Subject: Prosthetic hands for our below-elbow wearers

We run a prosthetics service. We lend electric hands to people who have lost a hand below the elbow, and we pay for every repair. We need a five-digit prosthetic hand with its forearm, worked by the wearer's own muscle signals, about 100 a year. Our aim is €7,000 per hand.

The wearer should be able to point, pinch, turn a key and carry a bag. So each finger must move on its own, with 15 moving finger and thumb joints in all. The hand must carry 2 kg in a full grip, and the fingers should close to a fist within 1.2 s. The wrist must set anywhere over at least 150° and stay there. What is held must not drop when the power goes, and one switch must stop everything.

Complete with battery it may weigh 1 kg at most and be 400 mm long. Apart from the thumb, nothing may be wider than 95 mm, or it won't go through a coat sleeve.

Every limb is different, and we send a scan for each. A typical short one enters about 70 mm and is an oval of 64 x 54 mm at its thickest. It must hold without straps. We stock 7.4 V, 2.2 Ah battery packs of 37 x 19 x 68 mm, and 12 V chargers with a 5.5 x 2.1 mm barrel plug; please use both. One charge should last 12 hours and 800 grips. Our fitters adjust settings over a 2.4 GHz radio link.

Most of our repair money goes on drives broken by knocks: fingers caught from behind on door frames, thumbs snagged in pockets. That has to stop. Hands also meet sweat, rain and kitchen splashes, though not immersion. Our own technicians should be able to change a finger with its drive in two hours, with hand tools and a small press.

**Design reasoning**

**What the loads come to**

Two kilograms over four fingers is 0.5 kg, or 4.9 N, on each. In a full grip it lies on the middle segments' pads, at worst on that of the straight middle finger, 42 mm from its knuckle. The coupled middle joint turns 0.72 as fast as the knuckle and adds its share, so the knuckle needs 0.24 N m. I let the thumb carry as much as one finger. With the hand hanging down, the limb holds the load and the prosthesis: (2 + 0.835) kg x 9.81 = 28 N.

**Where the drives go**

Motors in the forearm with cords to the fingers would keep the palm slim. But the limb and battery fill the forearm, and cords stretch and need resetting, which the customer pays for. One motor shared by all fingers is cheaper, but cannot point. So each finger has its own linear actuator in the palm, the thumb has one in its body, and a sixth drive swings the thumb.

An actuator with its motor in line does not fit. The index finger's rear pin lies only 33.5 mm above the forearm's top, and a 35 mm motor behind it would end in the wrist. I take a folded type, 12 x 20.5 x 38 mm, with the motor beside the screw. The four cases are turned by different angles on their rear fittings so that the motors nest. One type, with two kinds of rear fitting, serves all five places, so the workshop stocks few spares.

**Closing a finger**

The actuator pulls a crank of 8 mm radius on the proximal segment. Over 90° its lever never falls below 5.4 mm, so 70 N steady gives 0.38 N m against the 0.24 needed. The stroke is 11.3 mm of the 12 available, and at 13 mm/s that takes 0.87 s unloaded.

Crossed bars of 1.5 mm spring stainless bend the other two joints. Small motors in those joints would add mass at the fingertip and wires across each hinge. The price is that the finger does not adapt its curl to an object.

The lead screw locks itself. A grip therefore stays without current, and no brake or holding current is needed.

**Knocks and snags**

A self-locking screw also means that a knocked finger has nowhere to go. So the actuator pulls through a slot that gives 4 mm of travel, and a spring keeps the crank pin at its pulling end. Knocked from behind, the finger folds by about 33° and the screw feels 5 to 11 N. Pushed from the palm side, a straight finger rests on its carrier's tongue, 0.04 mm away.

The folded finger lets the rod end stand 4 mm further out, where it would strike a straight coupling bar. The first bars are bowed round it.

**Swinging the thumb**

A small gearmotor turns a steel worm on a 20-tooth bronze wheel. Spur gears would waste less, but would need a brake. The worm's lead angle is atan(0.8/11.2) = 4.1°, low enough to hold. With 0.08 N m at the motor and 35% efficiency the thumb gets 0.08 x 20 x 0.35 = 0.56 N m. Half a kilogram on the opened thumb, about 100 mm from the axis, asks 0.5 N m, and the thumb's own weight a little more, so the margin is thin. The 35% must be measured; if it is less, the gearmotor needs a higher ratio. The actuator that bends the thumb works on an arm of at least 9 mm, so 70 N give 0.63 N m, where the same load asks about 0.5. A tolerance ring between wheel and shaft slips at 1.4 N m, so a snagged thumb turns aside, also by hand and without power.

**A wrist without a motor**

A driven wrist would add a seventh drive, with its mass and cost. The wearer has another hand, so this wrist turns by hand against friction. A wave washer presses a rubber ring with 89 N at a mean radius of 23.3 mm. At a wet friction of 0.4 that gives 0.83 N m. Two kilograms held 35 mm in front of the axis ask 0.69 N m. A pin in an arc groove stops the turn at 90° each way, before the leads twist too far. They pass through an 18 mm bore.

**Holding on to the limb**

Straps are excluded, so the limb socket holds by suction. A band behind its mouth has a section of 2,370 mm², against 2,680 mm² over the muscle beyond, and seals on the skin. The 28 N then need 28/2,370 = 12 kPa. A one-way valve lets the air out, and its button releases the limb. Two electrodes lie in the socket's wall.

The battery stands on the socket's deck at 76 mm. With its foam and tray it reaches 148 mm, which leaves room for leads under the wrist and sets the forearm's length at 172 mm.

**Materials and processes for 100 a year**

The shells, limb socket and battery tray are PA12, printed from powder. Every limb socket is different, and moulds for the others would not pay at this volume. Plastic also lets the radio through; the antenna lies in the heel of the palm. The shells and the socket are painted, and the paint makes the socket's wall airtight.

Finger segments are milled from 6061 and anodised. Their forks are 6 mm slots that a cutter reaches from outside. The carriers and middle tongues are 7075, also anodised. The bars are laser-cut, and the holes reamed. The 14 bending joints run on 2 mm hardened pins in bronze bushes, the same bush in all 28 places. At 150 N a crank pin is bent between the cheeks by 75 x 1.9 = 143 N mm; on a section modulus of 0.785 mm³ that is 180 MPa, which hardened steel bears.

The thumb sleeve has to stretch, so it is moulded silicone, 1.2 mm thick.

**Power, boards and leads**

The control board lies under the back shell and a charging board beside the pack. The controller keeps the six drives under 4.8 A in sum, below the 5 A fuse. The main switch in the forearm cuts the supply to all of them. The thumb's lead passes through the axis of its base joint, so that bending hardly pulls on it. Both boards are varnished against damp, with their sockets and the button's switch masked.

**Assembly and repair**

Each finger is built with its carrier and actuator as one module, held to the chassis by two screws. Then come the swing drive, wrist plate, palm cover, thumb, control board, back shell and sleeve. The forearm closes last, from below, with the limb socket and pack as one unit on three screws; only the suction valve is screwed in after that.

To change a finger, the sleeve, back shell, board and palm cover come off. The thumb is pinned on after the palm cover, so it may have to be pressed out too.

**Check against the brief**

- 15 joints, each finger on its own: met, 14 that bend and the thumb's swing, so the index can point. Pinch and key grip: to be tested; the thumb swings 90° for them. The arm has to turn the key, as the wrist has no motor.
- 2 kg: to be tested. The finger drives have the torque; wrist friction, suction and the thumb's swing have less in hand.
- Fist in 1.2 s: 0.87 s by calculation, to be tested with real actuators.
- Wrist of 150°: met, 180°. Whether it stays put under load is to be tested.
- Grip kept without power: to be tested under load; screws and worm are self-locking.
- One switch: to be tested on the finished boards; it turns off the transistor that feeds all six drives.
- 1 kg: estimated at 835 g, to be weighed.
- 400 mm long: met, 354 mm. 95 mm wide: met, 85 mm at the palm and about 83 mm at the forearm.
- Limb, pack and charger: the sizes fit; suction and electrodes are to be tested on wearers. A longer limb needs a longer shell, not drawn yet; 400 - 354 = 46 mm are left for it.
- 12 hours and 800 grips: to be tested. The pack holds 16 Wh, and I estimate an average of 0.5 W for the electronics, or 6 Wh. That leaves 10 Wh, or about 45 J a grip, and what a grip takes has still to be worked out. The 0.5 W must be measured too: the logic supply's full 3.3 V x 0.4 A would use 16 Wh in 12 hours.
- Radio link: to be tested.
- Knocks: not met yet, and to be tested. Beyond the slot's end a blow still reaches the screw, and the thumb's bend has no clutch. Before release, each of the five actuators needs a coupling to its joint that slips both ways, above the 70 N of a steady grip and below 150 N, and that the wearer can set back by hand, as a finger's stroke has only 12 - 11.3 = 0.7 mm to spare. The model does not have this coupling yet. Room for it has yet to be found in the palm and the thumb, the controller must keep each drive's pull below the slip, and the coupling must be tried with knocks, with opening and setting back by hand and with 2 kg in the grip.
- Splashes: not met yet, and to be tested. The finger joints have no seals, and water can run through the knuckle plate's notches to the actuators. These need sealed cases or a boot over each notch; the model has neither.
- Finger change in two hours: to be tested, and at risk because of the long way in. If it takes longer, the palm cover must be split to come off past the thumb.
- €7,000: not costed yet; the drives and milled parts have to be quoted first. Printed shells without moulds, one actuator type, one bush and the undriven wrist serve it.

Two weaknesses lie outside the targets. The pinch is modest, an estimated 5 N steady before friction. And without current the fingers cannot be opened by hand. Anyone caught in the closed hand would stay caught, so the coupling against knocks must also let a free hand pull each finger open, with at most 150 N x 8 mm = 1.2 N m at the knuckle.

design.py (build123d, millimetres) builds the pieces and their assembly, and ends with product, the parts list, where each made piece names the folder of its shop programs. Part 1 of 3:

FILE: design.py
"""Myoelectric right hand on its forearm: 15 finger and thumb joints, six drives, a wrist that is turned by hand."""
import functools
import math

from build123d import *


# ---------------------------------------------------------------- sizes common to all joints
PIN, RUN = 2, 2.04  # pin seats (H7), and the holes that turn on the pins
OVERSIZE = {"p6": 0.01, "m6": 0.005}  # of pressed pins, which leave the thinnest eye at half its yield stress, and of locating dowels
LEAD_IN = 0.3  # at the mouth of every seat
SLOT, TONGUE = 6, 5.8  # every finger's forks, and what runs in them
SLIT, BAR = 1.7, 1.5  # a tongue's slit, and the coupling bar in it
BAR_WIDE, BAR_EYE = 2.5, 2.1
BUSH_SEAT, BUSH_LONG, BUSH_TIGHT = 3.2, 1.9, 0.02
BUSH_BORE = RUN + BUSH_TIGHT  # pressing closes it to a running fit
EYE = 2.6  # radius of a tongue round its bushes
PIN_RECESS = 0.5  # depth of the countersinks round a joint pin's ends
SEAM = 0.3
PITCH, CLEARANCE = {1.6: 0.35, 2: 0.4, 2.5: 0.45, 3: 0.5}, {1.6: 1.8, 2: 2.2, 2.5: 2.7, 3: 3.2}  # of each screw size
# blind threads: size, depth of the core, depth of the thread
HOUSING_THREAD, BRACKET_THREAD, PLATE_THREAD, FOOT_THREAD, COLLAR_THREAD = (2.5, 8, 7), (2, 5.1, 4.3), (2, 4.6, 3.8), (3, 7.5, 6.5), (1.6, 4.2, 3.4)
RECEIVER_THREAD, ROD_THREAD = (3, 7.6, 6.8), (3, 5.3, 4.4)
DOWEL_LONG, DOWEL_DEEP = 6, 3.7  # locating dowels, and their blind holes


def polar(radius, angle):
    return radius * math.cos(math.radians(angle)), radius * math.sin(math.radians(angle))


# ---------------------------------------------------------------- fingers: x across, y toward the palm, z toward the tip
KNUCKLE_PITCH = 20.5
KNUCKLE_RISE = 6.5  # knuckle pin above the knuckle plate
FINGER_RANGE = 90  # the fist: the fingertips then lie at the palm's pad
OPEN_STOP = 0.04  # a straight finger's back lies so near its carrier's tongue, which then takes what pushes on the pad
# size: proximal segment, middle segment, fingertip, top of the carrier's tongue
FINGER_SIZES = {"": (25, 23, 28, 5), "long": (31, 26, 28, 7.5), "short": (22, 22, 24, 5)}
# finger: size, place across, y of the knuckle, top of the plate under it, fan, bend as drawn
FINGERS = {
    "index": ("", -1.5, -3.5, 87.5, -3, 1),
    "middle": ("long", -0.5, -5.5, 90, -1, 4),
    "ring": ("", 0.5, -5.5, 88.5, 1, 3),
    "little": ("short", 1.5, -3.5, 87, 2, 4),
}
MIDDLE_JOINT_Y = -2
MIDDLE_BOSS, MIDDLE_HORN = 4.2, 5.5  # the proximal segment's end round the middle joint, and its seam on the back
END_BOSS, END_HORN = 3.5, 4.9
SEAM_LEAN = 35
MIDDLE_ARCH, MIDDLE_HEEL = 1, 1.8  # the middle segment's lower edge rises so far toward the back; radius of its heel
PROXIMAL_THROAT, PROXIMAL_BELLY = (2.9, -4.2), 13  # the proximal segment's front slopes from there to its full depth, so far under the middle joint
WINDOW_FOOT = 3.2  # the window in the proximal segment reaches so far under the middle joint
PROXIMAL_ROOF, MIDDLE_ROOF, MIDDLE_ROOF_FOOT = -5.9, -2.9, -3.9  # floor of the channel under each segment's back
CRANK = polar(8, 45)  # on the proximal segment
# First bar: on the carrier, on the middle tongue. The long finger curls further, so that its tip reaches the palm with the others
FIRST_ANCHORS, FIRST_LEVER = {size: polar(4.5 if size == "long" else 3.95, 124) for size in FINGER_SIZES}, polar(6, 33)
# It is bowed round the rod end's nose, which stands out when the finger folds. The bow's crown: y of its front edge, its place along the bar, width and radius
CROWN_FRONTS, CROWN_AT, CROWN_WIDE, CROWN_ROUND = {"": -0.8, "long": 0, "short": -1.2}, 10, 3.8, 10
SECOND_ANCHOR, SECOND_LEVER = polar(3.8, 115), polar(5.2, 3)  # second bar: on the proximal segment, on the tip
SECOND_ANCHOR_FLOOR = -4.9
TONGUE_PINS = [(5.6, 7.6), (5.3, 11.5)]
TONGUE_BRIDGE = [(12, 5.6), (3.3, 5.6), (3.3, 11.5), (5.3, 17), (12, 17)]  # what joins the middle tongue's two walls
GRIP_FOOT, GRIP_LEAN = (9, 5.6), 11  # the flat under the middle segment's pad
GRIP_WIDE, GRIP_LONG, PAD = 10.4, 9.5, 1.5
TIP_SEAT, TIP_SEAT_FOOT, TIP_SLIT_FLOOR = 5.9, 9.5, 4.6
TIP_WRAP = (2.4, 5)  # the seat falls back so far over so much of its length, so that the pad covers the end
TIP_FLAT, TIP_FLAT_TILT = 4.4, 60  # the pad's pinch flat: its y at the tip's end, and its tilt from the palm side
NAIL = [(0, 0.53), (2, 0.53), (3.2, 0.545), (3.7, 0.6), (3.5, 0.72), (2.7, 0.84), (1.7, 0.91)]  # x, share of the tip's length
NAIL_CUTTER, NAIL_DEEP = 1, 0.3
CARRIER_BACK, RAIL_BACK, RAIL_FRONT = -10.5, -5.5, -0.5
CARRIER_SLIT = [(-8.4, 10.6), (2, -11.5)]  # the slit's floor
RAIL_SCREWS = (-18, -53)
REAR_PIN = (4.5, -60.5)
# The actuator is of the folded kind: a 12 x 20 motor and its reducer of 11 lie beside the screw's tube, and a spur stage of 4 joins them at the rear
BARREL_D, BARREL_LONG, TUBE_D, TUBE_LONG, ACTUATOR_SPAN, ACTUATOR_EDGE = 12, 35, 9, 38, 10, 0.5
ROD_D, ROD_LONG, ROD_STUD = 4, 24, 3.5
CLEVIS_WIDE, CLEVIS_EYE, CLEVIS_DEEP, CLEVIS_LONG = 10, 2.5, 2.9, 3.7  # its rear fitting: from the pin to the fork's floor, and to the case
ACTUATOR_TURNS = {"index": -55, "middle": -17, "ring": 17, "little": 55, "thumb": 180}  # each case is set so far round on its fitting, so that the four motors nest
ACTUATOR_ROOM = 0.4  # in the palm cover, round a motor that has rocked right forward
ROD_END_D, ROD_END_LONG, ROD_END_THREAD = 5, 7, (3, 5, 4.3)  # the thumb's
# A finger's rod end pulls by the end of a slot. Knocked from behind, the finger folds against a spring, and the lead screw feels 11 N at most
FOLD, FOLD_WIDE, LINK_D, LINK_LONG, LINK_NOSE, LINK_ROUND, LINK_FLANGE = 4, 2.1, 4.45, 12.5, 2.6, 1, 0.8
COLLAR_D, COLLAR_BORE, COLLAR_LONG = 5.8, 4.5, 3.8
SPRING_WIRE, SPRING_COILS, SPRING_FREE, SPRING_FITTED = 0.6, 6, 13.6, LINK_LONG - LINK_FLANGE - COLLAR_LONG / 2


# Rows of the sculpted bodies: z, half width, back, front, fullness of the back, fullness of the front.
def proximal_rows(long):
    return [(-6.5, 7, -8, 8.5, 2.9, 4), (4, 6.9, -7.9, 8.5, 2.9, 4), (0.62 * long, 6.5, -7.4, 8.2, 2.9, 4), (long, 6.7, -7.6, 7.6, 2.9, 4), (long + 7, 6.8, -7.7, 7.2, 2.9, 4)]


def middle_rows(long):
    return [(0, 7.1, -6.5, 10.5, 2.8, 4), (6, 6.8, -6.2, 10.5, 2.8, 4), (0.6 * long, 5.8, -4.8, 9.6, 2.9, 4), (long - 2, 5.6, -4.4, 8, 2.9, 4), (long + 6, 5.9, -4.7, 7.5, 2.9, 4)]


def tip_rows(long):
    return [(-4, 6, -5.1, 7.8, 2.8, 3.4), (5, 6, -5, 7.8, 2.8, 3.2), (0.5 * long, 5.7, -3.7, 8.5, 2.7, 2.8), (0.75 * long, 5.1, -1.8, 8.9, 2.5, 2.5), (long - 3, 3.9, 0.4, 8.4, 2.2, 2.2), (long - 0.8, 2.3, 2.6, 7.1, 2, 2), (long, 0.6, 4.3, 5.5, 2, 2)]


# ---------------------------------------------------------------- thumb: in the plane of its swing, y toward the palm
SWING_AT, SWING_DRAWN, SWING_RANGE = (-14.5, 13), -135, 45
THUMB_BASE, THUMB_LEAN, THUMB_LONG = (-22.5, 21), 46, 60
THUMB_RANGE = (-35, 25)
THUMB_WIDE, THUMB_SLOT, THUMB_TONGUE = 17, 13, 12.8
THUMB_CRANK, THUMB_ANCHOR = (-10.8, -1.6), (-4.5, 0.6)  # on the bracket, seen from the body
THUMB_LEVER, THUMB_REAR_PIN = (4.5, 58.7), (-12.5, 54)  # the rear pin lies well inside the sleeve
THUMB_BOSS, THUMB_EYE, THUMB_FRONT = 3.4, 3.1, 5.6  # the cheeks round the base pin, the tip's tongue round its bushes, the cheeks' front edge
THUMB_HEAD, THUMB_NECK, THUMB_BACK = 2.7, -5.8, -15  # the cheeks over the tip's pin and the rear pin; the back of the neck that stands out of the cuff, and the cheeks' back inside it
THUMB_STOP, THUMB_STOP_D = THUMB_RANGE[0], 2.1  # opened so far, a notch in each cheek rests on the crank pin
# The thumb's bar is bowed round the actuator's motor, and is widest where the bow is deepest: its outline, seen from the body
THUMB_BAR_SIDE = [(-5.7, 1.1), (-2.6, 7.8, 5), (6.6, 12.7, 1.5), (5.1, 53.6, 3), (3.3, 58.3), (5.7, 59.1), (7.4, 53.6, 3), (10.4, 10.6, 5), (-0.1, 5, 3), (-3.3, 0.1)]
THUMB_ROD_ROOM = 3.05  # the bracket's fork ends so far beside the rod end's line
THUMB_WEB = (-16.4, -18, 24)  # behind the actuator: inner face, outer face, upper end
BRACKET_SLOT_FLOOR, BRACKET_FOOT, BRACKET_TOP = -18, 20, 28.7
THUMB_TIP_FOOT, THUMB_SLIT_FLOOR = 5.6, 5.3
THUMB_SEAT, THUMB_SEAT_FOOT, THUMB_SEAT_TOP = 1.1, (3.2, 9, 6), (0.7, 37.9, 1.8)  # the pad is an oval inlay: y of its seat in the middle; y, z and radius of both ends
THUMB_KEY = (3.5, 17, 27)  # rib that keys the pad: high, from, to
THUMB_TIP_ROWS = [(-6, 9, -9.4, 10.8, 2.7, 2.5), (6, 9, -9.4, 10.8, 2.7, 2.5), (16, 9, -9.3, 10.2, 2.7, 2.5), (25, 8.5, -8.5, 8.9, 2.5, 2.4), (33, 6.9, -6.4, 7, 2.2, 2.2), (38, 3.8, -3.4, 4, 2, 2), (39.5, 0.8, -0.8, 0.8, 2, 2)]
SLEEVE_WALL = 1.2  # silicone of 20 Shore A: the web stretches by two fifths as the thumb opens, and pulls with about 5 N
# Inside the cuff, a pad on each side buttons through two holes of the thumb body's cheek
CUFF_STUDS, CUFF_STUD, CUFF_STUD_HEAD, CUFF_PAD = [(-9, 48), (2.2, 48)], 3, (4.2, 0.7), 7
SLEEVE_BEAD, SLEEVE_BEAD_FOOT = 0.8, 13  # it snaps behind the edge of the shells' opening, above that z
# y and z of the lower edge, y and z of the upper edge, half width
SLEEVE_ROWS = [(10, 10.5, 10, 44, 21), (-8, 9.5, -8, 43.5, 20.5), (-30, 7, -22, 43.5, 16.5), (-45.5, 12, -28.5, 44.5, 14), (-56.3, 24.2, -36.5, 51.5, 13.2), (-68.1, 38.5, -43.5, 61, 13), (-80.4, 50.2, -50.5, 70.3, 13)]
# The flat thumb closes along the palm's side. There the opening runs on, and an apron of the sleeve shuts it, flush with the shells: y and z on the palm
APRON = [(1.5, 16, 2), (1.5, 60, 4), (9, 60, 5), (17, 43), (17, 16)]
APRON_SCREW, APRON_SCREW_TILT, APRON_TAB, APRON_TAB_THICK, APRON_TAB_SUNK = (-2, 39), 14, 5.6, 1, 0.3

# ---------------------------------------------------------------- swing drive
MODULE, WHEEL_TEETH, WORM_PITCH_D, BACKLASH = 0.8, 20, 11.2, 0.1
WORM_LEAD = math.pi * MODULE
WORM_HELIX = math.degrees(math.atan(MODULE / WORM_PITCH_D))
WORM_Y, WORM_Z = SWING_AT[1] - (MODULE * WHEEL_TEETH + WORM_PITCH_D) / 2, 17.5
WORM_ENDS, WORM_HUB, WORM_HUB_FOOT, WORM_SCREW = (-3, 5.4), 9, 2.6, 3.9  # along the worm, from the mesh
SHAFT, SHAFT_PLAY, END_PLAY = 5, 0.03, 0.1  # of both shafts
DRIVE_SEAT, DRIVE_BUSH_LONG, DRIVE_FLANGE, DRIVE_FLANGE_THICK = 7, 3, 8.6, 0.6
WORM_SHAFT_BORE, WORM_SCREW_HOLE, MOTOR_FLAT = 3.02, 2.05, 1
WHEEL_FACE, WHEEL_HUB, WHEEL_HUB_LONG, WHEEL_LIP = 4.2, 12.5, 3.2, 0.8
CLUTCH_SHAFT, CLUTCH_BORE, CLUTCH_LONG = 8, 9.5, 4  # the tolerance ring's seats
CROSS_PIN_Z, SENSOR_SHAFT, SENSOR_FLAT = 24.5, 4, 1.5
SENSOR, SENSOR_HIGH, SENSOR_EAR, SENSOR_EAR_THICK = 11, 2.1, 7.3, 0.8
HOUSING_X, HOUSING_FRONT, HOUSING_FOOT, HOUSING_ARCH = (-22, -5.4), 4.2, 12.5, 24.3
HOUSING_GAP = [SWING_AT[0] + end + side * (DRIVE_FLANGE_THICK + END_PLAY / 2) for end, side in zip(WORM_ENDS, (-1, 1))]
LUG_FOOT, LUG_FRONT = BRACKET_TOP + END_PLAY + DRIVE_FLANGE_THICK, 18.6
HOUSING_TOP = LUG_FOOT + DRIVE_BUSH_LONG
BRACKET_TAIL = 4  # from the swing axis; it meets the housing's nose at both ends of the swing
NOSE = (SWING_AT[0] + BRACKET_TAIL + 0.05, SWING_AT[1] - BRACKET_TAIL - 0.05)
HOUSING_SCREWS, HOUSING_DOWELS = [[(sum(HOUSING_X) / 2 + side * half, 26.8) for side in (-1, 1)] for half in (2.6, 6.3)]
MOTOR_BRACKET_THICK, MOTOR_BRACKET_SCREWS = 2.5, [(-4.5, 30), (1.5, 30)]
MOTOR_SCREWS, MOTOR_PILOT, MOTOR_SCREW_HEAD, MOTOR_SCREW_SUNK = 9, 4.2, 3.4, 1.4  # N30 gearmotor: two M1.6 threads beside a boss of 4
MOTOR_FACE, MOTOR_LONG, MOTOR_WIDE, MOTOR_FLATS = HOUSING_X[1] + MOTOR_BRACKET_THICK, 29, 12, 10
MOTOR_HOLES = [(WORM_Y + side * MOTOR_SCREWS / 2, WORM_Z) for side in (-1, 1)]

# ---------------------------------------------------------------- palm: z from the forearm's top
PALM_WALL, PALM_SEAM, COLLAR_FOOT = 2, 1.5, 5
SHELL_GAP, MOTOR_ROOM = 0.4, 1  # the printed shells stand so far off each other and off the plates at their ends, and off the swing motor
THUMB_SEAM = (7.5, 11)  # y of the seam on the thumb side, above that z
PALM_ROWS = [(4, 26.1, -26.1, 26.1, 2, 2), (8.5, 26.2, -26.2, 26.2, 2, 2), (13, 29.7, -26.4, 26.6, 2.1, 2.1), (20, 32.8, -26, 26.6, 2.3, 2.2), (32, 37.2, -25, 25, 2.8, 2.6), (44, 40.3, -24, 20.5, 3.2, 3.2), (58, 41.8, -23.2, 17.8, 3.7, 3.6), (73, 42.5, -22.3, 18.6, 4, 3.1), (79, 42.5, -20.4, 17, 4.4, 3), (89, 42.1, -17.6, 13.4, 4.8, 3.6)]
# Soft creases in the back shell, as (x, z) of the right half: an arch over the button, and one down each side
BACK_ARCH, BACK_CREASE, CREASE_CUTTER, CREASE_DEEP = [(0, 76.5), (12, 77), (24, 78.5), (33, 81)], [(32.5, 68), (30.5, 53), (28.5, 40), (26.5, 29), (24.5, 22)], 5, 0.4
PLATE_THICK, PLATE_ROW = 3, (0, 41.2, -17.4, 12.8, 4.8, 3.6)
PLATE_RAMPS = [(-25, -18.5), (0.5, 4), (20, 24.5)]
PLATE_NOTCH, PLATE_SCREWS = 15, (-16.6, -2.5, 16.6)
COLLAR_SCREW_Z, COLLAR_SCREW_SEAT = 7.8, 25.2
BACK_SCREWS, COVER_COLLAR_SCREWS = (0, -72, -86, 86), (115, 180)  # degrees from the back's middle
BUTTON_Z, BUTTON_D, BUTTON_FACE, BUTTON_SEAT, BUTTON_TRAVEL = 65, 14.4, -22.9, -20.8, 0.25
BUTTON_PLAY = 0.3  # behind the shell, so that no tolerance holds the switch down
CHASSIS_BACK, CHASSIS_FRONT, GROOVE_WIDE, GROOVE_LONG = -14, -8, TONGUE + 0.1, 62.5
CHASSIS_SCREWS_X, CHASSIS_DOWELS_X, CHASSIS_SCREW_Y = (-15, 15), (-10.5, 10.5), (CHASSIS_BACK + CHASSIS_FRONT) / 2
SHELL_SCREWS, COVER_SCREWS = [(-23.5, 79.5), (23.5, 79.5)], [(-18.2, 77), (18.2, 77)]
SHELL_SCREW_HEAD, SHELL_SCREW_SEAT = 5, CHASSIS_FRONT - 1
BOARD_Z, BOARD_WIDE, BOARD_HIGH, BOARD_THICK, BOARD_CORNER, BOARD_POST = 50.5, 48, 42, 1.2, 3, 2
BOARD_HOLES = [(x, y) for x in (-19.5, 19.5) for y in (-17, 17)]
BOARD_Y = CHASSIS_BACK - BOARD_POST
WINDOW, WINDOW_PITCH, PLUG_PITCH = (9.6, 26), 19, 14  # the board's sockets stand in three windows of the chassis
BOARD_PLUGS = {name: (column * WINDOW_PITCH, row * PLUG_PITCH / 2) for name, (column, row) in {"index": (-1, 1), "thumb": (-1, -1), "middle": (0, 1), "ring": (0, -1), "little": (1, 1), "swing": (1, -1)}.items()}
SUPPLY_PLUG, ELECTRODE_PLUG = (8, -BOARD_HIGH / 2), (18.3, -11)
PALM_PAD, PALM_PAD_Z, PALM_PAD_CORNER, PALM_PAD_THICK = (62, 28), 58.5, 6, 1.2  # it lies on the palm's skin, under the fingertips of the fist
ANTENNA, ANTENNA_AT, ANTENNA_TURN = (14, 6, 0.4), (15.8, 20.7, 28), -15  # in the heel of the palm, clear of all metal
ANTENNA_HOLE, ANTENNA_CHAMFER = (3, 26, 4), 0.8  # x, z and diameter of its lead's way through the chassis, smooth at both mouths

# ---------------------------------------------------------------- wrist
RING_D, RING_HIGH = 52, 4.6
RING_BORE, RING_FLOOR, RING_GAP = 50, 2.2, 0.4  # the wrist plate turns inside the ring, so far over its floor
HUB_D, HUB_TOP = 47.8, 10.5
SPIGOT, SPIGOT_BORE, WRIST_BUSH, WRIST_BUSH_FLANGE = 25, 18, 28, 35
RECEIVER_D, RECEIVER_FOOT, RECEIVER_CIRCLE = 48, -8, 42
FRICTION_RING = (49.4, 43.8, 1)
STOP_RADIUS, STOP_PIN, STOP_PIN_LONG, STOP_GROOVE, STOP_DEEP, WRIST_RANGE = 17, 3, 8, 3.2, 2.5, 90
STOP_SEAT = STOP_PIN_LONG - STOP_DEEP + 0.5  # blind, so that the pin is shut in between its floor and the groove's
WRIST_BUSH_TIGHT, WRIST_BUSH_BORE = 0.08, SPIGOT + 0.1  # pressing closes the bore by as much as the bush is tight
SHIM, WAVE_HIGH, WAVE_STRIP, WAVE_PRESS, CIRCLIP = 0.5, 2, 0.4, 0.2, 1.2
SPRING_CUP_BORE, SPRING_CUP_FLOOR, WRIST_LIFT = 32.6, 1, 0.15  # pulled so far, the hand hangs on the cup's rim, not on the wave washer
CIRCLIP_TOP = RECEIVER_FOOT - 1 - SHIM - WAVE_HIGH - SPRING_CUP_FLOOR
CIRCLIP_GROOVE = (23.9, 1.3)  # DIN 471 for a shaft of 25

# ---------------------------------------------------------------- forearm
FOREARM, FOREARM_WALL, LEDGE = 172, 3, 4
FOREARM_SIDE = [(40, 0), (40.1, 17), (39.1, 34), (37.3, 51), (35.4, 68), (33.3, 89), (31.6, 110), (30.3, 126), (29.3, 142), (28.4, 157), (27.8, FOREARM)]  # radius, z
SWELLING, SWELLING_AT = [(33, 0), (33.4, 17), (31.9, 34), (29, 50), (24, 72)], (9, -116)
# cutter radius, depth, path as (degrees from the back's middle, z); the first two grooves run out on the palm side
GROOVES = [
    (2, 1.1, [(-165, 150), (-135, 158), (-108, 152), (-87, 140), (-66, 134.5), (-51, 137.5), (-37, 144), (-23, 150.5), (-9, 155.5), (6, 159), (23, 160), (42, 158), (62, 153), (95, 140), (125, 135), (155, 142)]),
    (3.2, 1.3, [(135, 90), (110, 106), (85, 116), (57, 122.5), (32, 126), (11, 126.5), (-4, 124.5), (-18, 121), (-31, 116), (-43, 109), (-51, 101), (-53, 90), (-50, 74), (-45, 56), (-38, 37), (-31, 24), (-22, 15), (-9, 11), (7, 10), (25, 11), (43, 14), (75, 22), (105, 38), (128, 62)]),
    (7, 0.6, [(-39, 97), (-36, 80), (-31, 62), (-24, 45), (-17, 30)]),
    (4, 0.8, [(-97, 60), (-88, 43), (-81, 31), (-76, 17), (-72, 2)]),
    (9, 0.6, [(-33, 25), (-39, 19), (-45, 13.5), (-51, 8), (-57, 3)]),
]
SOCKET_AT, SOCKET_SEAT, PANEL = (21, 25), 37.6, 2  # degrees and z, radius of the flat, its thickness
SWITCH_AT, SWITCH_SEAT, SWITCH_WELL = (180, 138), 25.5, 21  # the rocker lies under the shell's face, where no armrest works it
SOCKET_LONG, SOCKET_TAGS, SWITCH_TAGS = 9, (-3, 3), (-3.5, 3.5)
BASE_SCREWS, BASE_SCREW_Z, BASE_SCREW_SEAT = (-39, 81, 201), 8, 37.4
# The limb socket is printed to its wearer's scan; this one is for a short, slim forearm. Its back faces the charging socket.
# A band behind its mouth is a ninth narrower in section than the muscle beyond, and seals on the skin; the air leaves by a one-way valve.
# The arm's own weight and the rated load, 28 N, hang on 12 kPa of suction
LIMB_ROWS = [(-1, 33, -28.5, 32, 2, 2), (3, 30.4, -24.6, 28.6, 2, 2), (8, 29.6, -23.5, 27.5, 2, 2), (24, 31.8, -24.6, 29, 2, 2), (36, 30.4, -24, 28.4, 2, 2), (52, 27, -22, 26, 2, 2), (64, 20, -17, 20, 2, 2), (70, 11, -10, 11, 2, 2), (72, 3, -3, 3, 2, 2)]
CUP_ROWS = [(10, 33.6, -26.8, 31, 2, 2), (24, 34, -26.8, 31.2, 2, 2), (36, 32.7, -26.3, 30.7, 2, 2), (52, 29.4, -24.4, 28.4, 2, 2), (64, 23, -20, 23, 2, 2), (74, 18, -16, 18, 2, 2)]
RIM_D, RIM_HIGH, DECK_D, DECK_FLAT, DECK_TOP, DECK_THICK = 73.4, 12, 62.6, 26.5, 76, 3  # rim and deck both bear in the shell, and take the hand's moment
SHOULDER_D, KEY_WIDE, KEY_FACE, KEY_PLAY = 69.6, 8, 35.4, 0.25  # a shoulder in the shell takes the rim's push, and a key under each screw its twist
VALVE_AT, VALVE_SEAT, VALVE_HEAD, VALVE_THREAD, VALVE_RING, VALVE_FOOT, VALVE_BORE, VALVE_TRAVEL = (180, 61), 34.5, 15, 10, 13, 8.5, 3, 1
ELECTRODE, ELECTRODE_CORNER, ELECTRODE_TILT, ELECTRODE_Z = (18, 27, 5), 4, 4, 33
ELECTRODES = [(-21, 25, 10), (180, 27.4, 3)]  # over the extensors and the flexors: degrees, radius of the face on the skin, and its turn into the oval
LIGHT_PIPE, LIGHT_PIPE_LONG, CHARGE_LAMP = 3, 15, (-0.8, 3.4)  # it shows the charger's lamp on the palm side
PACK, PACK_Y, PACK_LEAD, PACK_FOAM, FOAM_THICK = (37, 19, 68), -10, -11, 2.7, 4  # two 18650 cells
ROOF_END = -6  # the tray is open beyond this x, 12.8 by 19.6, so that the pack's Micro-Fit plug passes
TRAY_WALL, TRAY_PLAY, TRAY_SCREW_X, TRAY_FOOT = 1.6, 0.3, 24, 6
CHARGER, CHARGER_Y, CHARGER_Z, CHARGER_THICK, CHARGER_HOLE = (42, 34), 16, 28, 1.6, 2.4  # from the pack's foot
CHARGER_HOLES = [(x, y) for x in (-17.5, 17.5) for y in (-13, 13)]
CHARGER_PLUGS = {"pack": (-7, -17), "hand": (7, -17), "switch": (-9, 17), "socket": (9, 17)}  # middle of each mouth, on the board's edge

# ---------------------------------------------------------------- wiring
LEAD, WIRE, THIN_WIRE, COAX = 1.6, 1.6, 1.2, 0.8  # a drive's lead, 22 AWG, 26 AWG, the antenna's lead
LEAD_EXIT = 2  # along an actuator, from its rear end
LEAD_LOOP = (0, 5, 63)  # a finger drive's slack stands behind the motors: y, radius and top of its bow. The board is plugged in while it is held 20 off the chassis
THUMB_LOOP_X = -THUMB_WIDE / 2 - 1.5  # the thumb drive's slack hangs inside the sleeve, beside the cheek on the palm side
SLACK_FOOT = 82  # the forearm's leads hang down so far: pack and charging board come right out with the limb socket, still plugged in

ABOVE, BELOW = (Align.CENTER, Align.CENTER, Align.MIN), (Align.CENTER, Align.CENTER, Align.MAX)
ACROSS = (0, 90, 0)  # turns z onto x


# ================================================================ helpers
def bent(point, angle):
    """A point (y, z) after its link has bent toward the palm."""
    c, s = polar(1, angle)
    return point[0] * c + point[1] * s, point[1] * c - point[0] * s


def plus(a, b):
    return a[0] + b[0], a[1] + b[1]


def outline(*corners):
    """A face through corners (u, v); (u, v, r) is rounded."""
    if sum(a[0] * b[1] - a[1] * b[0] for a, b in zip(corners, corners[1:] + corners[:1])) < 0:
        corners = corners[::-1]
    face = Face(Wire.make_polygon([c[:2] for c in corners]))
    for u, v, radius in (c for c in corners if len(c) == 3):
        face = face.fillet_2d(radius, [face.vertices().sort_by_distance((u, v, 0))[0]])
    return face


def eased(rows, count):
    """Rows at even steps, on curves through the given ones that never overshoot them."""
    steps = [math.hypot(b[0] - a[0], max(abs(v - u) for u, v in zip(a[1:4], b[1:4]))) for a, b in zip(rows, rows[1:])]
    rates = [[(v - u) / h for u, v in zip(a, b)] for a, b, h in zip(rows, rows[1:], steps)]
    slopes = [rates[0], *([2 * p * q / (p + q) if p * q > 0 else 0 for p, q in zip(a, b)] for a, b in zip(rates, rates[1:])), rates[-1]]
    out = []
    for i in range(count):
        s, k = i * sum(steps) / (count - 1), 0
        while k < len(steps) - 1 and s > steps[k]:
            s, k = s - steps[k], k + 1
        t, h = s / steps[k], steps[k]
        out.append([(1 + 2 * t) * (1 - t) ** 2 * a + t * (1 - t) ** 2 * h * p + t * t * (3 - 2 * t) * b + t * t * (t - 1) * h * q for a, b, p, q in zip(rows[k], rows[k + 1], slopes[k], slopes[k + 1])])
    return out


def section(z, half, back, front, full_back, full_front, start=90):
    """A closed outline between an ellipse (fullness 2) and a rounded rectangle."""
    points = []
    for k in range(24):
        c, s = polar(1, start + 15 * k)
        full = full_front if s > 0 else full_back
        reach = (abs(c) ** full + abs(s) ** full) ** (-1 / full)
        points.append((half * reach * c, (back + front + (front - back) * reach * s) / 2, z))
    return Wire([Edge.make_spline(points, periodic=True, parameters=list(range(25)))])


def body(rows, count=12, start=90):
    return Solid.make_loft([section(*row, start) for row in eased(rows, count)])


def between(table, at):
    """The row of a table at that value of its first column."""
    a, b = next(pair for pair in zip(table, table[1:]) if pair[1][0] >= at)
    return [u + (v - u) * (at - a[0]) / (b[0] - a[0]) for u, v in zip(a, b)]


def back_y(rows, x, z):
    """Where the back of a sculpted body lies."""
    _, half, back, front, full, _ = between(eased(rows, 200), z)
    return (back + front - (front - back) * (1 - (abs(x) / half) ** full) ** (1 / full)) / 2


def flank(rows, y, z):
    """A point (y, z) on the +x side of a sculpted body."""
    _, half, back, front, *fullness = between(eased(rows, 200), z)
    share = (2 * y - back - front) / (front - back)
    full = fullness[share > 0]
    return round(half * (1 - abs(share) ** full) ** (1 / full), 1), y, z


def radial(angle, radius, z):
    """A place on a round wall, its z pointing outward; 0 degrees is the middle of the back."""
    return Rot(0, 0, angle) * Pos(0, -radius, z) * Rot(90, 0, 0)


def bore(points, d, x0=-20, x1=20):
    """Holes along x through (y, z) points, in the part that is being built."""
    with Locations(*[Location((x0, *p), ACROSS) for p in points]):
        Cylinder(d / 2, x1 - x0, align=ABOVE, mode=Mode.SUBTRACT)


def drilled(places, d, deep, tap=None):
    """Blind holes down the z of each place, ending in the drill's point; a tapped one is d wide for that depth, and its core goes on."""
    core = d - PITCH[d] if tap else d
    side = [(0, 0), (d / 2, 0), *([(d / 2, -tap), (core / 2, -tap)] if tap else []), (core / 2, -deep), (0, -deep - 0.3 * core)]
    hole = Solid.revolve(Plane.XZ * outline(*side), 360, Axis.Z)
    add([place * hole for place in places], mode=Mode.SUBTRACT)


def turned(*side):
    """A solid of revolution about z through (radius, z) corners."""
    return Solid.revolve(Plane.XZ * outline(*side), 360, Axis.Z)


def lead_in(places, d, deep=LEAD_IN):
    """Countersinks the mouths of holes that go down the z of each place."""
    cone = turned((0, -deep - d / 2), (d / 2 + deep + 0.6, 0.6), (0, 0.6))
    add([place * cone for place in places], mode=Mode.SUBTRACT)


def sideways(points):
    """Places at (x, y, z) points on the sides of a piece, their z pointing outward."""
    return [Location(p, (0, math.copysign(90, p[0]), 0)) for p in points]


def seats(points, d, wide):
    """Seats for pins or bushes along x through (y, z) points, with a lead-in on both sides of a piece so wide."""
    bore(points, d)
    lead_in(sideways([(side * wide / 2, *p) for p in points for side in (-1, 1)]), d)


def dowel_holes(places):
    drilled(places, PIN, DOWEL_DEEP)
    lead_in(places, PIN)


def countersunk(places, size, through):
    """Clearance holes for ISO 10642 screws whose heads lie flush with each place."""
    head, clear = 1.12 * size + 0.05, CLEARANCE[size] / 2
    hole = turned((0, 1), (head, 1), (head, 0), (clear, clear - head), (clear, -through), (0, -through))
    add([place * hole for place in places], mode=Mode.SUBTRACT)


# ================================================================ fingers
def seam_y(radius, z):
    """Where the slanted seam, a tangent to that radius round a joint, reaches the height z."""
    c, s = polar(1, SEAM_LEAN)
    return (radius - z * s) / c


def proximal_roof(size):
    """What the channel leaves of the back, between the knuckle slot and the window."""
    long, _, _, tongue_top = FINGER_SIZES[size]
    return [(-10, tongue_top + OPEN_STOP), (PROXIMAL_ROOF, tongue_top + OPEN_STOP), (PROXIMAL_ROOF, long - WINDOW_FOOT), (-10, long - WINDOW_FOOT)]


def proximal_mouths(size):
    """The lead-ins on the side that the pins go in from, and the recesses round the joint pin."""
    long = FINGER_SIZES[size][0]
    *mouths, (x, y, z) = [flank(proximal_rows(long), *p) for p in ((0, 0), CRANK, plus((MIDDLE_JOINT_Y, long), SECOND_ANCHOR), (MIDDLE_JOINT_Y, long))]
    return mouths, [(x, y, z), (-x, y, z)]


@functools.cache
def make_proximal_segment(size=""):
    long = FINGER_SIZES[size][0]
    joint, foot = (MIDDLE_JOINT_Y, long), 1 - KNUCKLE_RISE
    head = [(*PROXIMAL_THROAT, 3), polar(MIDDLE_BOSS, -25), polar(MIDDLE_BOSS, SEAM_LEAN), (seam_y(MIDDLE_BOSS, MIDDLE_HORN), MIDDLE_HORN, 4), (-8, MIDDLE_HORN)]
    with BuildPart() as segment:
        add(body(proximal_rows(long)))
        with BuildSketch(Plane.YZ):
            add(outline((-10, foot), (3, foot, 5), (10, 6), (10, long - PROXIMAL_BELLY, 6), *[(*plus(joint, c), *c[2:]) for c in head]))
            with Locations(joint):
                Circle(MIDDLE_BOSS)
        extrude(amount=10, both=True, mode=Mode.INTERSECT)
        with BuildSketch(Plane.YZ):  # the channel, with the knuckle slot and the window at its ends
            Rectangle(40, 100)
            add(outline(*proximal_roof(size)), mode=Mode.SUBTRACT)
        extrude(amount=SLOT / 2, both=True, mode=Mode.SUBTRACT)
        bore([(0, 0), CRANK, joint], PIN)
        bore([plus(joint, SECOND_ANCHOR)], PIN, SECOND_ANCHOR_FLOOR)
        for points, deep in zip(proximal_mouths(size), (LEAD_IN, PIN_RECESS)):
            lead_in(sideways(points), PIN, deep)
    return segment.part


def middle_roof(long):
    return [(MIDDLE_ROOF_FOOT, 0), (MIDDLE_ROOF, long + 6)]


def middle_mouths(size):
    long = FINGER_SIZES[size][1]
    *mouths, (x, y, z) = [flank(middle_rows(long), *p) for p in (*TONGUE_PINS, (0, long))]
    return mouths, [(x, y, z), (-x, y, z)]


def on_grip(z):
    """The point of the flat under the middle segment's pad at that height."""
    return GRIP_FOOT[0] - (z - GRIP_FOOT[1]) * math.tan(math.radians(GRIP_LEAN)), z


@functools.cache
def make_middle_segment(size=""):
    long = FINGER_SIZES[size][1]
    seam, clear = MIDDLE_HORN + SEAM, MIDDLE_BOSS + SEAM
    head = [(2.2, -2.7), polar(END_BOSS, SEAM_LEAN), (seam_y(END_BOSS, END_HORN), END_HORN, 3), (-8, END_HORN)]
    with BuildPart() as segment:
        add(body(middle_rows(long)))
        with BuildSketch(Plane.YZ):
            add(outline((-8, seam + MIDDLE_ARCH), (seam_y(clear, seam), seam, 4.3), (seam_y(clear, 0.6), 0.6, MIDDLE_HEEL), GRIP_FOOT, on_grip(long - 6.4), *[(c[0], c[1] + long, *c[2:]) for c in head]))
            with Locations((0, long)):
                Circle(END_BOSS)
        extrude(amount=10, both=True, mode=Mode.INTERSECT)
        with BuildSketch(Plane.YZ):
            add(outline(*middle_roof(long), (20, long + 6), (20, 0)))
        extrude(amount=SLOT / 2, both=True, mode=Mode.SUBTRACT)
        bore([(0, long), *TONGUE_PINS], PIN)
        for points, deep in zip(middle_mouths(size), (LEAD_IN, PIN_RECESS)):
            lead_in(sideways(points), PIN, deep)
    return segment.part


def make_middle_tongue():
    """Its front fills the middle segment's channel, flush under the whole pad."""
    with BuildPart() as tongue:
        with BuildSketch(Plane.YZ):
            add(outline((0, 0), polar(EYE, -50), (7, 1.4, 2.4), GRIP_FOOT, on_grip(15.5), (5.2, 15.5), (2.5, 14.2, 2), (MIDDLE_ROOF + 0.1, 14.2, 1), (MIDDLE_ROOF + 0.1, 7.5), (-0.2, 5.4, 1.6), (-0.2, 2)))
            Circle(EYE)
        extrude(amount=TONGUE / 2, both=True)
        with BuildSketch(Plane.YZ):
            Rectangle(40, 40)
            add(outline(*TONGUE_BRIDGE), mode=Mode.SUBTRACT)
        extrude(amount=SLIT / 2, both=True, mode=Mode.SUBTRACT)
        seats([(0, 0)], BUSH_SEAT, TONGUE)
        seats([FIRST_LEVER, *TONGUE_PINS], PIN, TONGUE)
    return tongue.part


def nail_path(long):
    """The way of the engraving ball's centre round the nail."""
    points = []
    for x, share in [(-x, share) for x, share in NAIL[:0:-1]] + NAIL:
        sunk = NAIL_DEEP if abs(x) != NAIL[-1][0] else -0.05  # it runs out at both ends
        points.append((x, back_y(tip_rows(long), x, share * long) + sunk - NAIL_CUTTER / 2, share * long))
    return Edge.make_spline(points)


def room_before(seat, long, wrap, *foot):
    """All that lies on the palm side of a pad's seat, which falls back toward the end of a tip so long."""
    back, over = wrap
    return Solid.extrude(Plane.YZ.offset(-15) * outline((seat - 2 * back, 50), (seat - 2 * back, long + over), (seat, long - over, 6), *foot, (20, 50)), (30, 0, 0))


def pad_room(size):
    return room_before(TIP_SEAT, FINGER_SIZES[size][2], TIP_WRAP, (TIP_SEAT, TIP_SEAT_FOOT, 1.6), (20, TIP_SEAT_FOOT))


@functools.cache
def make_fingertip(size="", nail=True):
    long = FINGER_SIZES[size][2]
    seam, clear = END_HORN + SEAM, END_BOSS + SEAM
    with BuildPart() as tip:
        add(body(tip_rows(long), 20))
        with BuildSketch(Plane.YZ):
            add(outline((-8, seam), (seam_y(clear, seam), seam, 3.3), (seam_y(clear, 1.9), 1.9, 0.7), (10, 6.4), (10, 40), (-8, 40)))
        extrude(amount=10, both=True, mode=Mode.INTERSECT)
        with BuildSketch(Plane.YZ):
            add(outline((-EYE, 0), polar(EYE, -85), (7.4, -2, 2.2), (7.2, 3), (6, 6), (-3.7, 6), (-3.7, seam), (-1.7, seam, 1.5)))  # the back leans in, so that the cutter's corner clears the middle segment
            Circle(EYE)
        extrude(amount=TONGUE / 2, both=True)
        with Locations((0, 0, TIP_SLIT_FLOOR)):
            Box(SLIT, 30, 10, align=BELOW, mode=Mode.SUBTRACT)
        add(pad_room(size), mode=Mode.SUBTRACT)
        seats([(0, 0)], BUSH_SEAT, TONGUE)
        seats([SECOND_LEVER], PIN, TONGUE)
        if nail:
            path = nail_path(long)
            with BuildSketch(Plane(path @ 0, z_dir=path % 0)):
                Circle(NAIL_CUTTER / 2)
            sweep(path=path, mode=Mode.SUBTRACT)
    return tip.part


def fingertip_skin(size):
    long = FINGER_SIZES[size][2]
    return body(tip_rows(long), 20, -90).split(Plane((0, TIP_FLAT, long), z_dir=(0, *polar(1, TIP_FLAT_TILT))), Keep.BOTTOM)


def make_fingertip_pad(size=""):
    with BuildPart() as pad:
        add(fingertip_skin(size))
        add(pad_room(size), mode=Mode.INTERSECT)
    return pad.part


def make_finger_pad():
    with BuildPart() as pad:
        with BuildSketch():
            RectangleRounded(GRIP_WIDE, GRIP_LONG, 1.5)
        extrude(amount=PAD)
    return pad.part


def rail_screw_places():
    return [Pos(0, RAIL_BACK, z) * Rot(90, 0, 0) for z in RAIL_SCREWS]


@functools.cache
def make_finger_carrier(size=""):
    """Holds the knuckle pin, the first bar's anchor and the actuator's rear pin, so that a finger is one module."""
    top, foot, (y, z) = FINGER_SIZES[size][3], 0.7 - KNUCKLE_RISE, REAR_PIN
    with BuildPart() as carrier:
        with BuildSketch(Plane.YZ):
            add(outline((CARRIER_BACK, top, 1.2), (CARRIER_BACK, foot, 3), (RAIL_BACK, foot), (RAIL_BACK, z - EYE, 2), (y, z - EYE), (y, z + EYE), (RAIL_FRONT, z + EYE, 1.6), (RAIL_FRONT, -9.5), (2, -5.5), (2, 1.5), (-0.7, 5.8), (-3.5, top)))
            Circle(EYE)
            with Locations(FIRST_ANCHORS[size]):
                Circle(2.3)
            with Locations(REAR_PIN):
                Circle(EYE)
        extrude(amount=TONGUE / 2, both=True)
        with BuildSketch(Plane.YZ):
            add(outline(*CARRIER_SLIT, (10, 15)))
        extrude(amount=SLIT / 2, both=True, mode=Mode.SUBTRACT)
        seats([(0, 0)], BUSH_SEAT, TONGUE)
        seats([FIRST_ANCHORS[size], REAR_PIN], PIN, TONGUE)
        drilled(rail_screw_places(), 2.5, 6)
    return carrier.part


def first_bar_long(size):
    return math.dist(FIRST_ANCHORS[size], plus((MIDDLE_JOINT_Y, FINGER_SIZES[size][0]), FIRST_LEVER))


def second_bar_long(size):
    return math.dist(SECOND_ANCHOR, plus((0, FINGER_SIZES[size][1]), SECOND_LEVER))


THUMB_BAR_LONG = math.dist(THUMB_ANCHOR, THUMB_LEVER)


def make_bar(long, side=None):
    half = BAR_WIDE / 2
    with BuildPart() as bar:
        with BuildSketch(Plane.YZ):
            add(outline(*(side or [(half, 0), (half, long), (-half, long), (-half, 0)])))
            with Locations((0, 0), (0, long)):
                Circle(BAR_EYE)
                Circle(RUN / 2, mode=Mode.SUBTRACT)
        extrude(amount=BAR / 2, both=True)
        lead_in(sideways([(BAR / 2, 0, z) for z in (0, long)]), RUN)
    return bar.part


def make_first_bar(size=""):
    long, half, front = first_bar_long(size), BAR_WIDE / 2, CROWN_FRONTS[size]
    return make_bar(long, [(half, 0), (front, CROWN_AT, CROWN_ROUND), (half, long), (-half, long), (front - CROWN_WIDE, CROWN_AT, CROWN_ROUND), (-half, 0)])


def make_second_bar(size=""):
    return make_bar(second_bar_long(size))


def make_thumb_bar():
    y, z = THUMB_ANCHOR
    lean = math.degrees(math.atan2(THUMB_LEVER[0] - y, THUMB_LEVER[1] - z))
    return make_bar(THUMB_BAR_LONG, [(*bent((c[0] - y, c[1] - z), -lean), *c[2:]) for c in THUMB_BAR_SIDE])


BUSH_RADIUS = (BUSH_SEAT + BUSH_TIGHT) / 2

# The coned head stops in the seat's lead-in, flush with the tongue.
BUSH_SIDE = [(BUSH_BORE / 2, 0), (BUSH_SEAT / 2 + LEAD_IN, 0), (BUSH_RADIUS, LEAD_IN - BUSH_TIGHT / 2), (BUSH_RADIUS, BUSH_LONG - 0.3), (BUSH_RADIUS - 0.15, BUSH_LONG), (BUSH_BORE / 2, BUSH_LONG)]


def make_bush():
    with BuildPart() as bush:
        add(turned(*BUSH_SIDE))
    return bush.part


def make_rod_end():
    with BuildPart() as end:
        Cylinder(ROD_END_D / 2, ROD_END_LONG, align=BELOW)
        Sphere(ROD_END_D / 2)
        bore([(0, 0)], RUN)
        drilled([Pos(0, 0, -ROD_END_LONG) * Rot(180, 0, 0)], *ROD_END_THREAD)
    return end.part


FOLD_ENDS = ((RUN - FOLD_WIDE) / 2, (FOLD_WIDE - RUN) / 2 - FOLD)  # centres of the slot's ends


def make_slotted_rod_end():
    """z = 0 is the crank pin, while the rod pulls."""
    r, flange = LINK_D / 2, LINK_FLANGE - LINK_LONG
    with BuildPart() as end:
        add(turned((0, -LINK_LONG), (COLLAR_D / 2, -LINK_LONG), (COLLAR_D / 2, flange), (r, flange), (r, LINK_NOSE, LINK_ROUND), (0, LINK_NOSE)))
        with BuildSketch(Plane.YZ):
            SlotCenterPoint((0, -FOLD / 2), (0, FOLD_ENDS[0]), FOLD_WIDE)
        extrude(amount=r + 1, both=True, mode=Mode.SUBTRACT)
        drilled([Pos(0, 0, -LINK_LONG) * Rot(180, 0, 0)], *ROD_THREAD)
    return end.part


def make_spring_collar():
    with BuildPart() as collar:
        Cylinder(COLLAR_D / 2, COLLAR_LONG)
        Cylinder(COLLAR_BORE / 2, COLLAR_LONG, mode=Mode.SUBTRACT)
        bore([(0, 0)], RUN)
    return collar.part


def make_return_spring():
    return make_ring(COLLAR_D, COLLAR_D - 2 * SPRING_WIRE, SPRING_FITTED)


def make_actuator_case():
    """Coreless motor and planetary reducer in the barrel; thrust bearings, lead screw and potentiometer in the tube. z = 0 is its rear end."""
    with BuildPart() as case:
        with BuildSketch():
            Circle(TUBE_D / 2)
            with Locations((0, ACTUATOR_SPAN)):
                Circle(BARREL_D / 2)
            Rectangle(TUBE_D - 1, ACTUATOR_SPAN, align=(Align.CENTER, Align.MIN))
        extrude(amount=BARREL_LONG)
        Cylinder(TUBE_D / 2, TUBE_LONG, align=ABOVE)
        chamfer(case.edges().group_by(Axis.Z)[-1], ACTUATOR_EDGE)
        with Locations((0, 0, TUBE_LONG)):
            Cylinder(ROD_D / 2 + 0.03, ROD_LONG, align=BELOW, mode=Mode.SUBTRACT)
    return case.part


def make_actuator_fitting(wide, fork=0.0):
    """The actuator's rear eye, or with a fork its clevis; z = 0 is the pin."""
    with BuildPart() as fitting:
        with BuildSketch(Plane.YZ):
            Circle(CLEVIS_EYE)
            Rectangle(2 * CLEVIS_EYE, CLEVIS_LONG, align=(Align.CENTER, Align.MIN))
            Circle(RUN / 2, mode=Mode.SUBTRACT)
        extrude(amount=wide / 2, both=True)
        if fork:
            with Locations((0, 0, CLEVIS_DEEP)):
                Box(fork, 20, 10, align=BELOW, mode=Mode.SUBTRACT)
    return fitting.part


def make_actuator_rod():
    with BuildPart() as rod:
        Cylinder(ROD_D / 2, ROD_LONG, align=BELOW)
        Cylinder(1.5, ROD_STUD, align=ABOVE)
    return rod.part


# ================================================================ thumb
def on_bracket(point):
    """A point given from the thumb body, in the bracket's coordinates."""
    return plus(THUMB_BASE, bent(point, -THUMB_LEAN))


THUMB_TIP_LEVER = bent((THUMB_LEVER[0], THUMB_LEVER[1] - THUMB_LONG), -THUMB_LEAN)


def fork_floor():
    """The floor of the fork for the rod end, along the rod of a thumb that is bent right in."""
    return [plus(on_bracket(THUMB_CRANK), bent((THUMB_ROD_ROOM, z), THUMB_RANGE[1] - THUMB_LEAN)) for z in (-8, 16)]


def make_thumb_bracket():
    crank = on_bracket(THUMB_CRANK)
    with BuildPart() as bracket:
        with BuildSketch(Plane.YZ):
            add(outline((BRACKET_TAIL, BRACKET_FOOT, 1), (BRACKET_TAIL, BRACKET_TOP, 1), (-9, BRACKET_TOP, 6), (THUMB_BASE[0] - 2.5, THUMB_BASE[1] + 3.5, 3), (crank[0] - 4.4, crank[1] - 0.6, 2.6), (crank[0] + 0.5, crank[1] - 3.4, 2.6), (-11, BRACKET_FOOT, 4)))
        extrude(amount=THUMB_TONGUE / 2, both=True)
        with Locations((0, BRACKET_SLOT_FLOOR, 20)):
            Box(SLIT, 20, 30, align=(Align.CENTER, Align.MAX, Align.CENTER), mode=Mode.SUBTRACT)  # it centres the bar
        with BuildSketch(Plane.YZ):
            add(outline(*fork_floor(), (-45, 5)))
        extrude(amount=SLOT / 2, both=True, mode=Mode.SUBTRACT)
        Cylinder(SHAFT / 2, 80, mode=Mode.SUBTRACT)
        lead_in([Pos(0, 0, BRACKET_FOOT) * Rot(180, 0, 0)], SHAFT)
        seats([THUMB_BASE], BUSH_SEAT, THUMB_TONGUE)
        seats([crank, on_bracket(THUMB_ANCHOR), (0, CROSS_PIN_Z)], PIN, THUMB_TONGUE)
    return bracket.part


THUMB_NOTCH = bent(THUMB_CRANK, -THUMB_STOP)


def make_thumb_body():
    inner, outer, end = THUMB_WEB
    z, slope, top = THUMB_REAR_PIN[1], THUMB_NOTCH[1] / THUMB_NOTCH[0], THUMB_LONG + THUMB_HEAD
    neck = [(0, top), (THUMB_NECK, top, 2.5), (THUMB_NECK, z + THUMB_HEAD, 2.3), (THUMB_BACK, z + THUMB_HEAD, 2.5)]
    back = [(THUMB_BACK, end + 3, 2.3), (outer, end), (outer, outer * slope, 1), (-THUMB_BOSS, -THUMB_BOSS * slope, 2.3)]
    with BuildPart() as link:
        with BuildSketch(Plane.YZ):
            add(outline((-THUMB_BOSS, 0), polar(THUMB_BOSS, -20), (THUMB_FRONT, 6), (THUMB_FRONT, z - 3), plus((0, THUMB_LONG), polar(THUMB_HEAD, 18)), *neck, *back))
            Circle(THUMB_BOSS)
            with Locations((0, THUMB_LONG)):
                Circle(THUMB_HEAD)
        extrude(amount=THUMB_WIDE / 2, both=True)
        with Locations((0, inner, 0)):
            Box(THUMB_SLOT, 40, 160, align=(Align.CENTER, Align.MIN, Align.CENTER), mode=Mode.SUBTRACT)
        seats([(0, 0), (0, THUMB_LONG), THUMB_REAR_PIN], PIN, THUMB_WIDE)
        seats(CUFF_STUDS, CUFF_STUD, THUMB_WIDE)
        bore([THUMB_NOTCH], THUMB_STOP_D)
    return link.part


def thumb_key():
    high, start, end = THUMB_KEY
    return Solid.extrude(Plane.YZ.offset(-TONGUE / 2) * outline((THUMB_SEAT - 1, start - 2), (THUMB_SEAT + high, start, 1), (THUMB_SEAT + high, end, 1), (THUMB_SEAT - 1, end + 3)), (TONGUE, 0, 0))


def thumb_pad_room():
    seat = outline((20, THUMB_SEAT_FOOT[1]), THUMB_SEAT_FOOT, (THUMB_SEAT, 20, 30), THUMB_SEAT_TOP, (20, THUMB_SEAT_TOP[1] + 10))
    return Solid.extrude(Plane.YZ.offset(-15) * seat, (30, 0, 0)) - thumb_key()


@functools.cache
def make_thumb_tip():
    with BuildPart() as tip:
        add(body(THUMB_TIP_ROWS, 20))
        split(bisect_by=Plane.XY.offset(THUMB_TIP_FOOT))
        with BuildSketch(Plane.YZ):
            add(outline((THUMB_NECK, 7), (THUMB_NECK, -THUMB_EYE, 3), (2.6, -THUMB_EYE, 3), (7.2, 1.6, 2), (6.6, 7)))
        extrude(amount=THUMB_TONGUE / 2, both=True)
        with Locations((0, 0, THUMB_SLIT_FLOOR)):
            Box(SLIT, 30, 12, align=BELOW, mode=Mode.SUBTRACT)
        add(thumb_pad_room(), mode=Mode.SUBTRACT)
        seats([(0, 0)], BUSH_SEAT, THUMB_TONGUE)
        seats([THUMB_TIP_LEVER], PIN, THUMB_TONGUE)
    return tip.part


def thumb_skin():
    return body(THUMB_TIP_ROWS, 20, -90)


def make_thumb_pad():
    with BuildPart() as pad:
        add(thumb_skin())
        add(thumb_pad_room(), mode=Mode.INTERSECT)
    return pad.part


SWING = Pos(*SWING_AT) * Rot(0, 0, SWING_DRAWN)


@functools.cache
def sleeve_body(wall=0.0):
    """The sleeve's outside, or with a wall the room in it, which runs past both ends."""
    wires, rows = [], eased(SLEEVE_ROWS, 16)
    for k, (y0, z0, y1, z1, half) in enumerate(rows):
        low, high = Vector(0, y0, z0), Vector(0, y1, z1)
        plane = Plane((low + high) / 2, x_dir=(1, 0, 0), z_dir=Vector(1, 0, 0).cross(high - low))
        deep, past = (high - low).length / 2 - wall, wall * ((k == len(rows) - 1) - (k == 0))
        wires.append(plane * section(past, half - wall, -deep, deep, 2.8, 3, 180))
    return Solid.make_loft(wires)


APRON_SCREW_PLACE = Location((-flank(PALM_ROWS, *APRON_SCREW)[0], *APRON_SCREW), (0, -90 - APRON_SCREW_TILT, 0)) * Pos(0, 0, -APRON_TAB_SUNK)


def apron(margin=0.0):
    """All that lies beside the palm within the apron's outline, or so far round it."""
    edge = outline(*APRON).outer_wire()
    return Solid.extrude(Plane.YZ.offset(-50) * Face(edge.offset_2d(margin) if margin else edge), (28, 0, 0))


def apron_tab(above=0.0):
    """The tab that is screwed to the back shell, or with a height its recess."""
    with BuildSketch(Plane.XY.offset(-APRON_TAB_THICK)) as tab:
        Circle(APRON_TAB / 2)
        Rectangle(APRON_TAB, APRON[0][0] - APRON_SCREW[0] + SLEEVE_WALL / 2, align=(Align.CENTER, Align.MIN))
    return APRON_SCREW_PLACE * extrude(tab.sketch, amount=APRON_TAB_THICK + above, mode=Mode.PRIVATE)


def apron_hole():
    return SWING.inverse() * APRON_SCREW_PLACE * Pos(0, 0, -APRON_TAB_THICK - 0.1) * Solid.make_cylinder(1, APRON_TAB_THICK + 0.2)


@functools.cache
def sleeve_skin():
    """The sleeve's outside, with the apron and the bead that stands behind the shells."""
    on_thumb = SWING.inverse()
    behind = (on_thumb * palm_room()).split(Plane.XY.offset(SLEEVE_BEAD_FOOT))
    bead = (sleeve_body(-SLEEVE_BEAD) + on_thumb * apron(SLEEVE_BEAD)) & behind
    return sleeve_body() + on_thumb * (apron() & palm_skin(0)) + bead + on_thumb * apron_tab()


@functools.cache
def sleeve_root_rooms():
    """What ends the sleeve inside the palm: the rooms behind its bead and its apron, and that over the wrist plate."""
    return [SWING.inverse() * room for room in (palm_room(0, PALM_WALL + SLEEVE_WALL), apron(-SLEEVE_WALL) & palm_room(0, SLEEVE_WALL), Solid.make_cylinder(HUB_D / 2 + 1.5, SLEEVE_BEAD_FOOT - 0.5))]


@functools.cache
def cuff_buttons():
    """Both pads inside the cuff, with their studs; they reach to the middle of the sleeve's wall."""
    head, high = CUFF_STUD_HEAD
    with BuildPart() as pad:
        with BuildSketch(Plane.YZ.offset(THUMB_WIDE / 2)):
            SlotArc(Edge.make_line(*CUFF_STUDS), CUFF_PAD)
        extrude(amount=THUMB_WIDE / 2)
        with Locations(*sideways([(THUMB_SLOT / 2, *p) for p in CUFF_STUDS])):
            Cylinder(CUFF_STUD / 2, (THUMB_WIDE - THUMB_SLOT) / 2, align=ABOVE)
            Cone(CUFF_STUD / 2 - LEAD_IN, head / 2, high, align=BELOW)
    place = Pos(0, *THUMB_BASE) * Rot(THUMB_LEAN, 0, 0)
    return [(place * side) & sleeve_body(SLEEVE_WALL / 2) for side in (pad.part, pad.part.mirror(Plane.YZ))]


@functools.cache
def make_thumb_sleeve():
    buttons = cuff_buttons()
    with BuildPart() as sleeve:
        add(sleeve_skin())
        for room in (sleeve_body(SLEEVE_WALL), *sleeve_root_rooms(), apron_hole()):
            add(room, mode=Mode.SUBTRACT)
        add(buttons)
    return sleeve.part


# ================================================================ swing drive
JOURNAL = (SHAFT - SHAFT_PLAY) / 2
CLUTCH_TOP = WORM_Z + WHEEL_FACE / 2 - WHEEL_LIP
DRIVE_BUSH_RADIUS, DRIVE_BUSH_BORE = (DRIVE_SEAT + BUSH_TIGHT) / 2, SHAFT + BUSH_TIGHT
DRIVE_BUSH_SIDE = [(DRIVE_BUSH_BORE / 2, DRIVE_FLANGE_THICK - LEAD_IN), (DRIVE_BUSH_BORE / 2 + LEAD_IN, DRIVE_FLANGE_THICK), (DRIVE_FLANGE / 2, DRIVE_FLANGE_THICK), (DRIVE_FLANGE / 2, 0), (DRIVE_BUSH_RADIUS, 0),
                   (DRIVE_BUSH_RADIUS, 0.5 - DRIVE_BUSH_LONG), (DRIVE_BUSH_RADIUS - LEAD_IN, -DRIVE_BUSH_LONG), (DRIVE_BUSH_BORE / 2, -DRIVE_BUSH_LONG)]


def make_drive_bush():
    """z = 0 is the face under its flange. The flanges take the worm's thrust, and their drag adds to its self-locking."""
    with BuildPart() as bush:
        add(turned(*DRIVE_BUSH_SIDE))
    return bush.part


def swing_shaft_side():
    low, foot, step, high = HUB_TOP - DRIVE_BUSH_LONG + 0.2, HUB_TOP + DRIVE_FLANGE_THICK, HOUSING_TOP - 0.1, HOUSING_TOP + SENSOR_HIGH + 0.5
    collar, stub = CLUTCH_SHAFT / 2, (SENSOR_SHAFT - SHAFT_PLAY) / 2
    return [(0, low), (JOURNAL - LEAD_IN, low), (JOURNAL, low + LEAD_IN), (JOURNAL, foot), (collar, foot), (collar, CLUTCH_TOP - 0.6), (collar - LEAD_IN, CLUTCH_TOP), (JOURNAL, CLUTCH_TOP),
            (JOURNAL, step - LEAD_IN), (JOURNAL - LEAD_IN, step), (stub, step), (stub, high - LEAD_IN), (stub - LEAD_IN, high), (0, high)]


def make_swing_shaft():
    side = swing_shaft_side()
    with BuildPart() as shaft:
        add(turned(*side))
        with Locations((0, SENSOR_FLAT, side[10][1])):
            Box(6, 2, 4, align=(Align.CENTER, Align.MIN, Align.MIN), mode=Mode.SUBTRACT)  # it turns the potentiometer
        bore([(0, CROSS_PIN_Z)], PIN)
    return shaft.part


WHEEL_PITCH = MODULE * WHEEL_TEETH / 2
WHEEL_TIP, WHEEL_ROOT = WHEEL_PITCH + MODULE, WHEEL_PITCH - 1.25 * MODULE
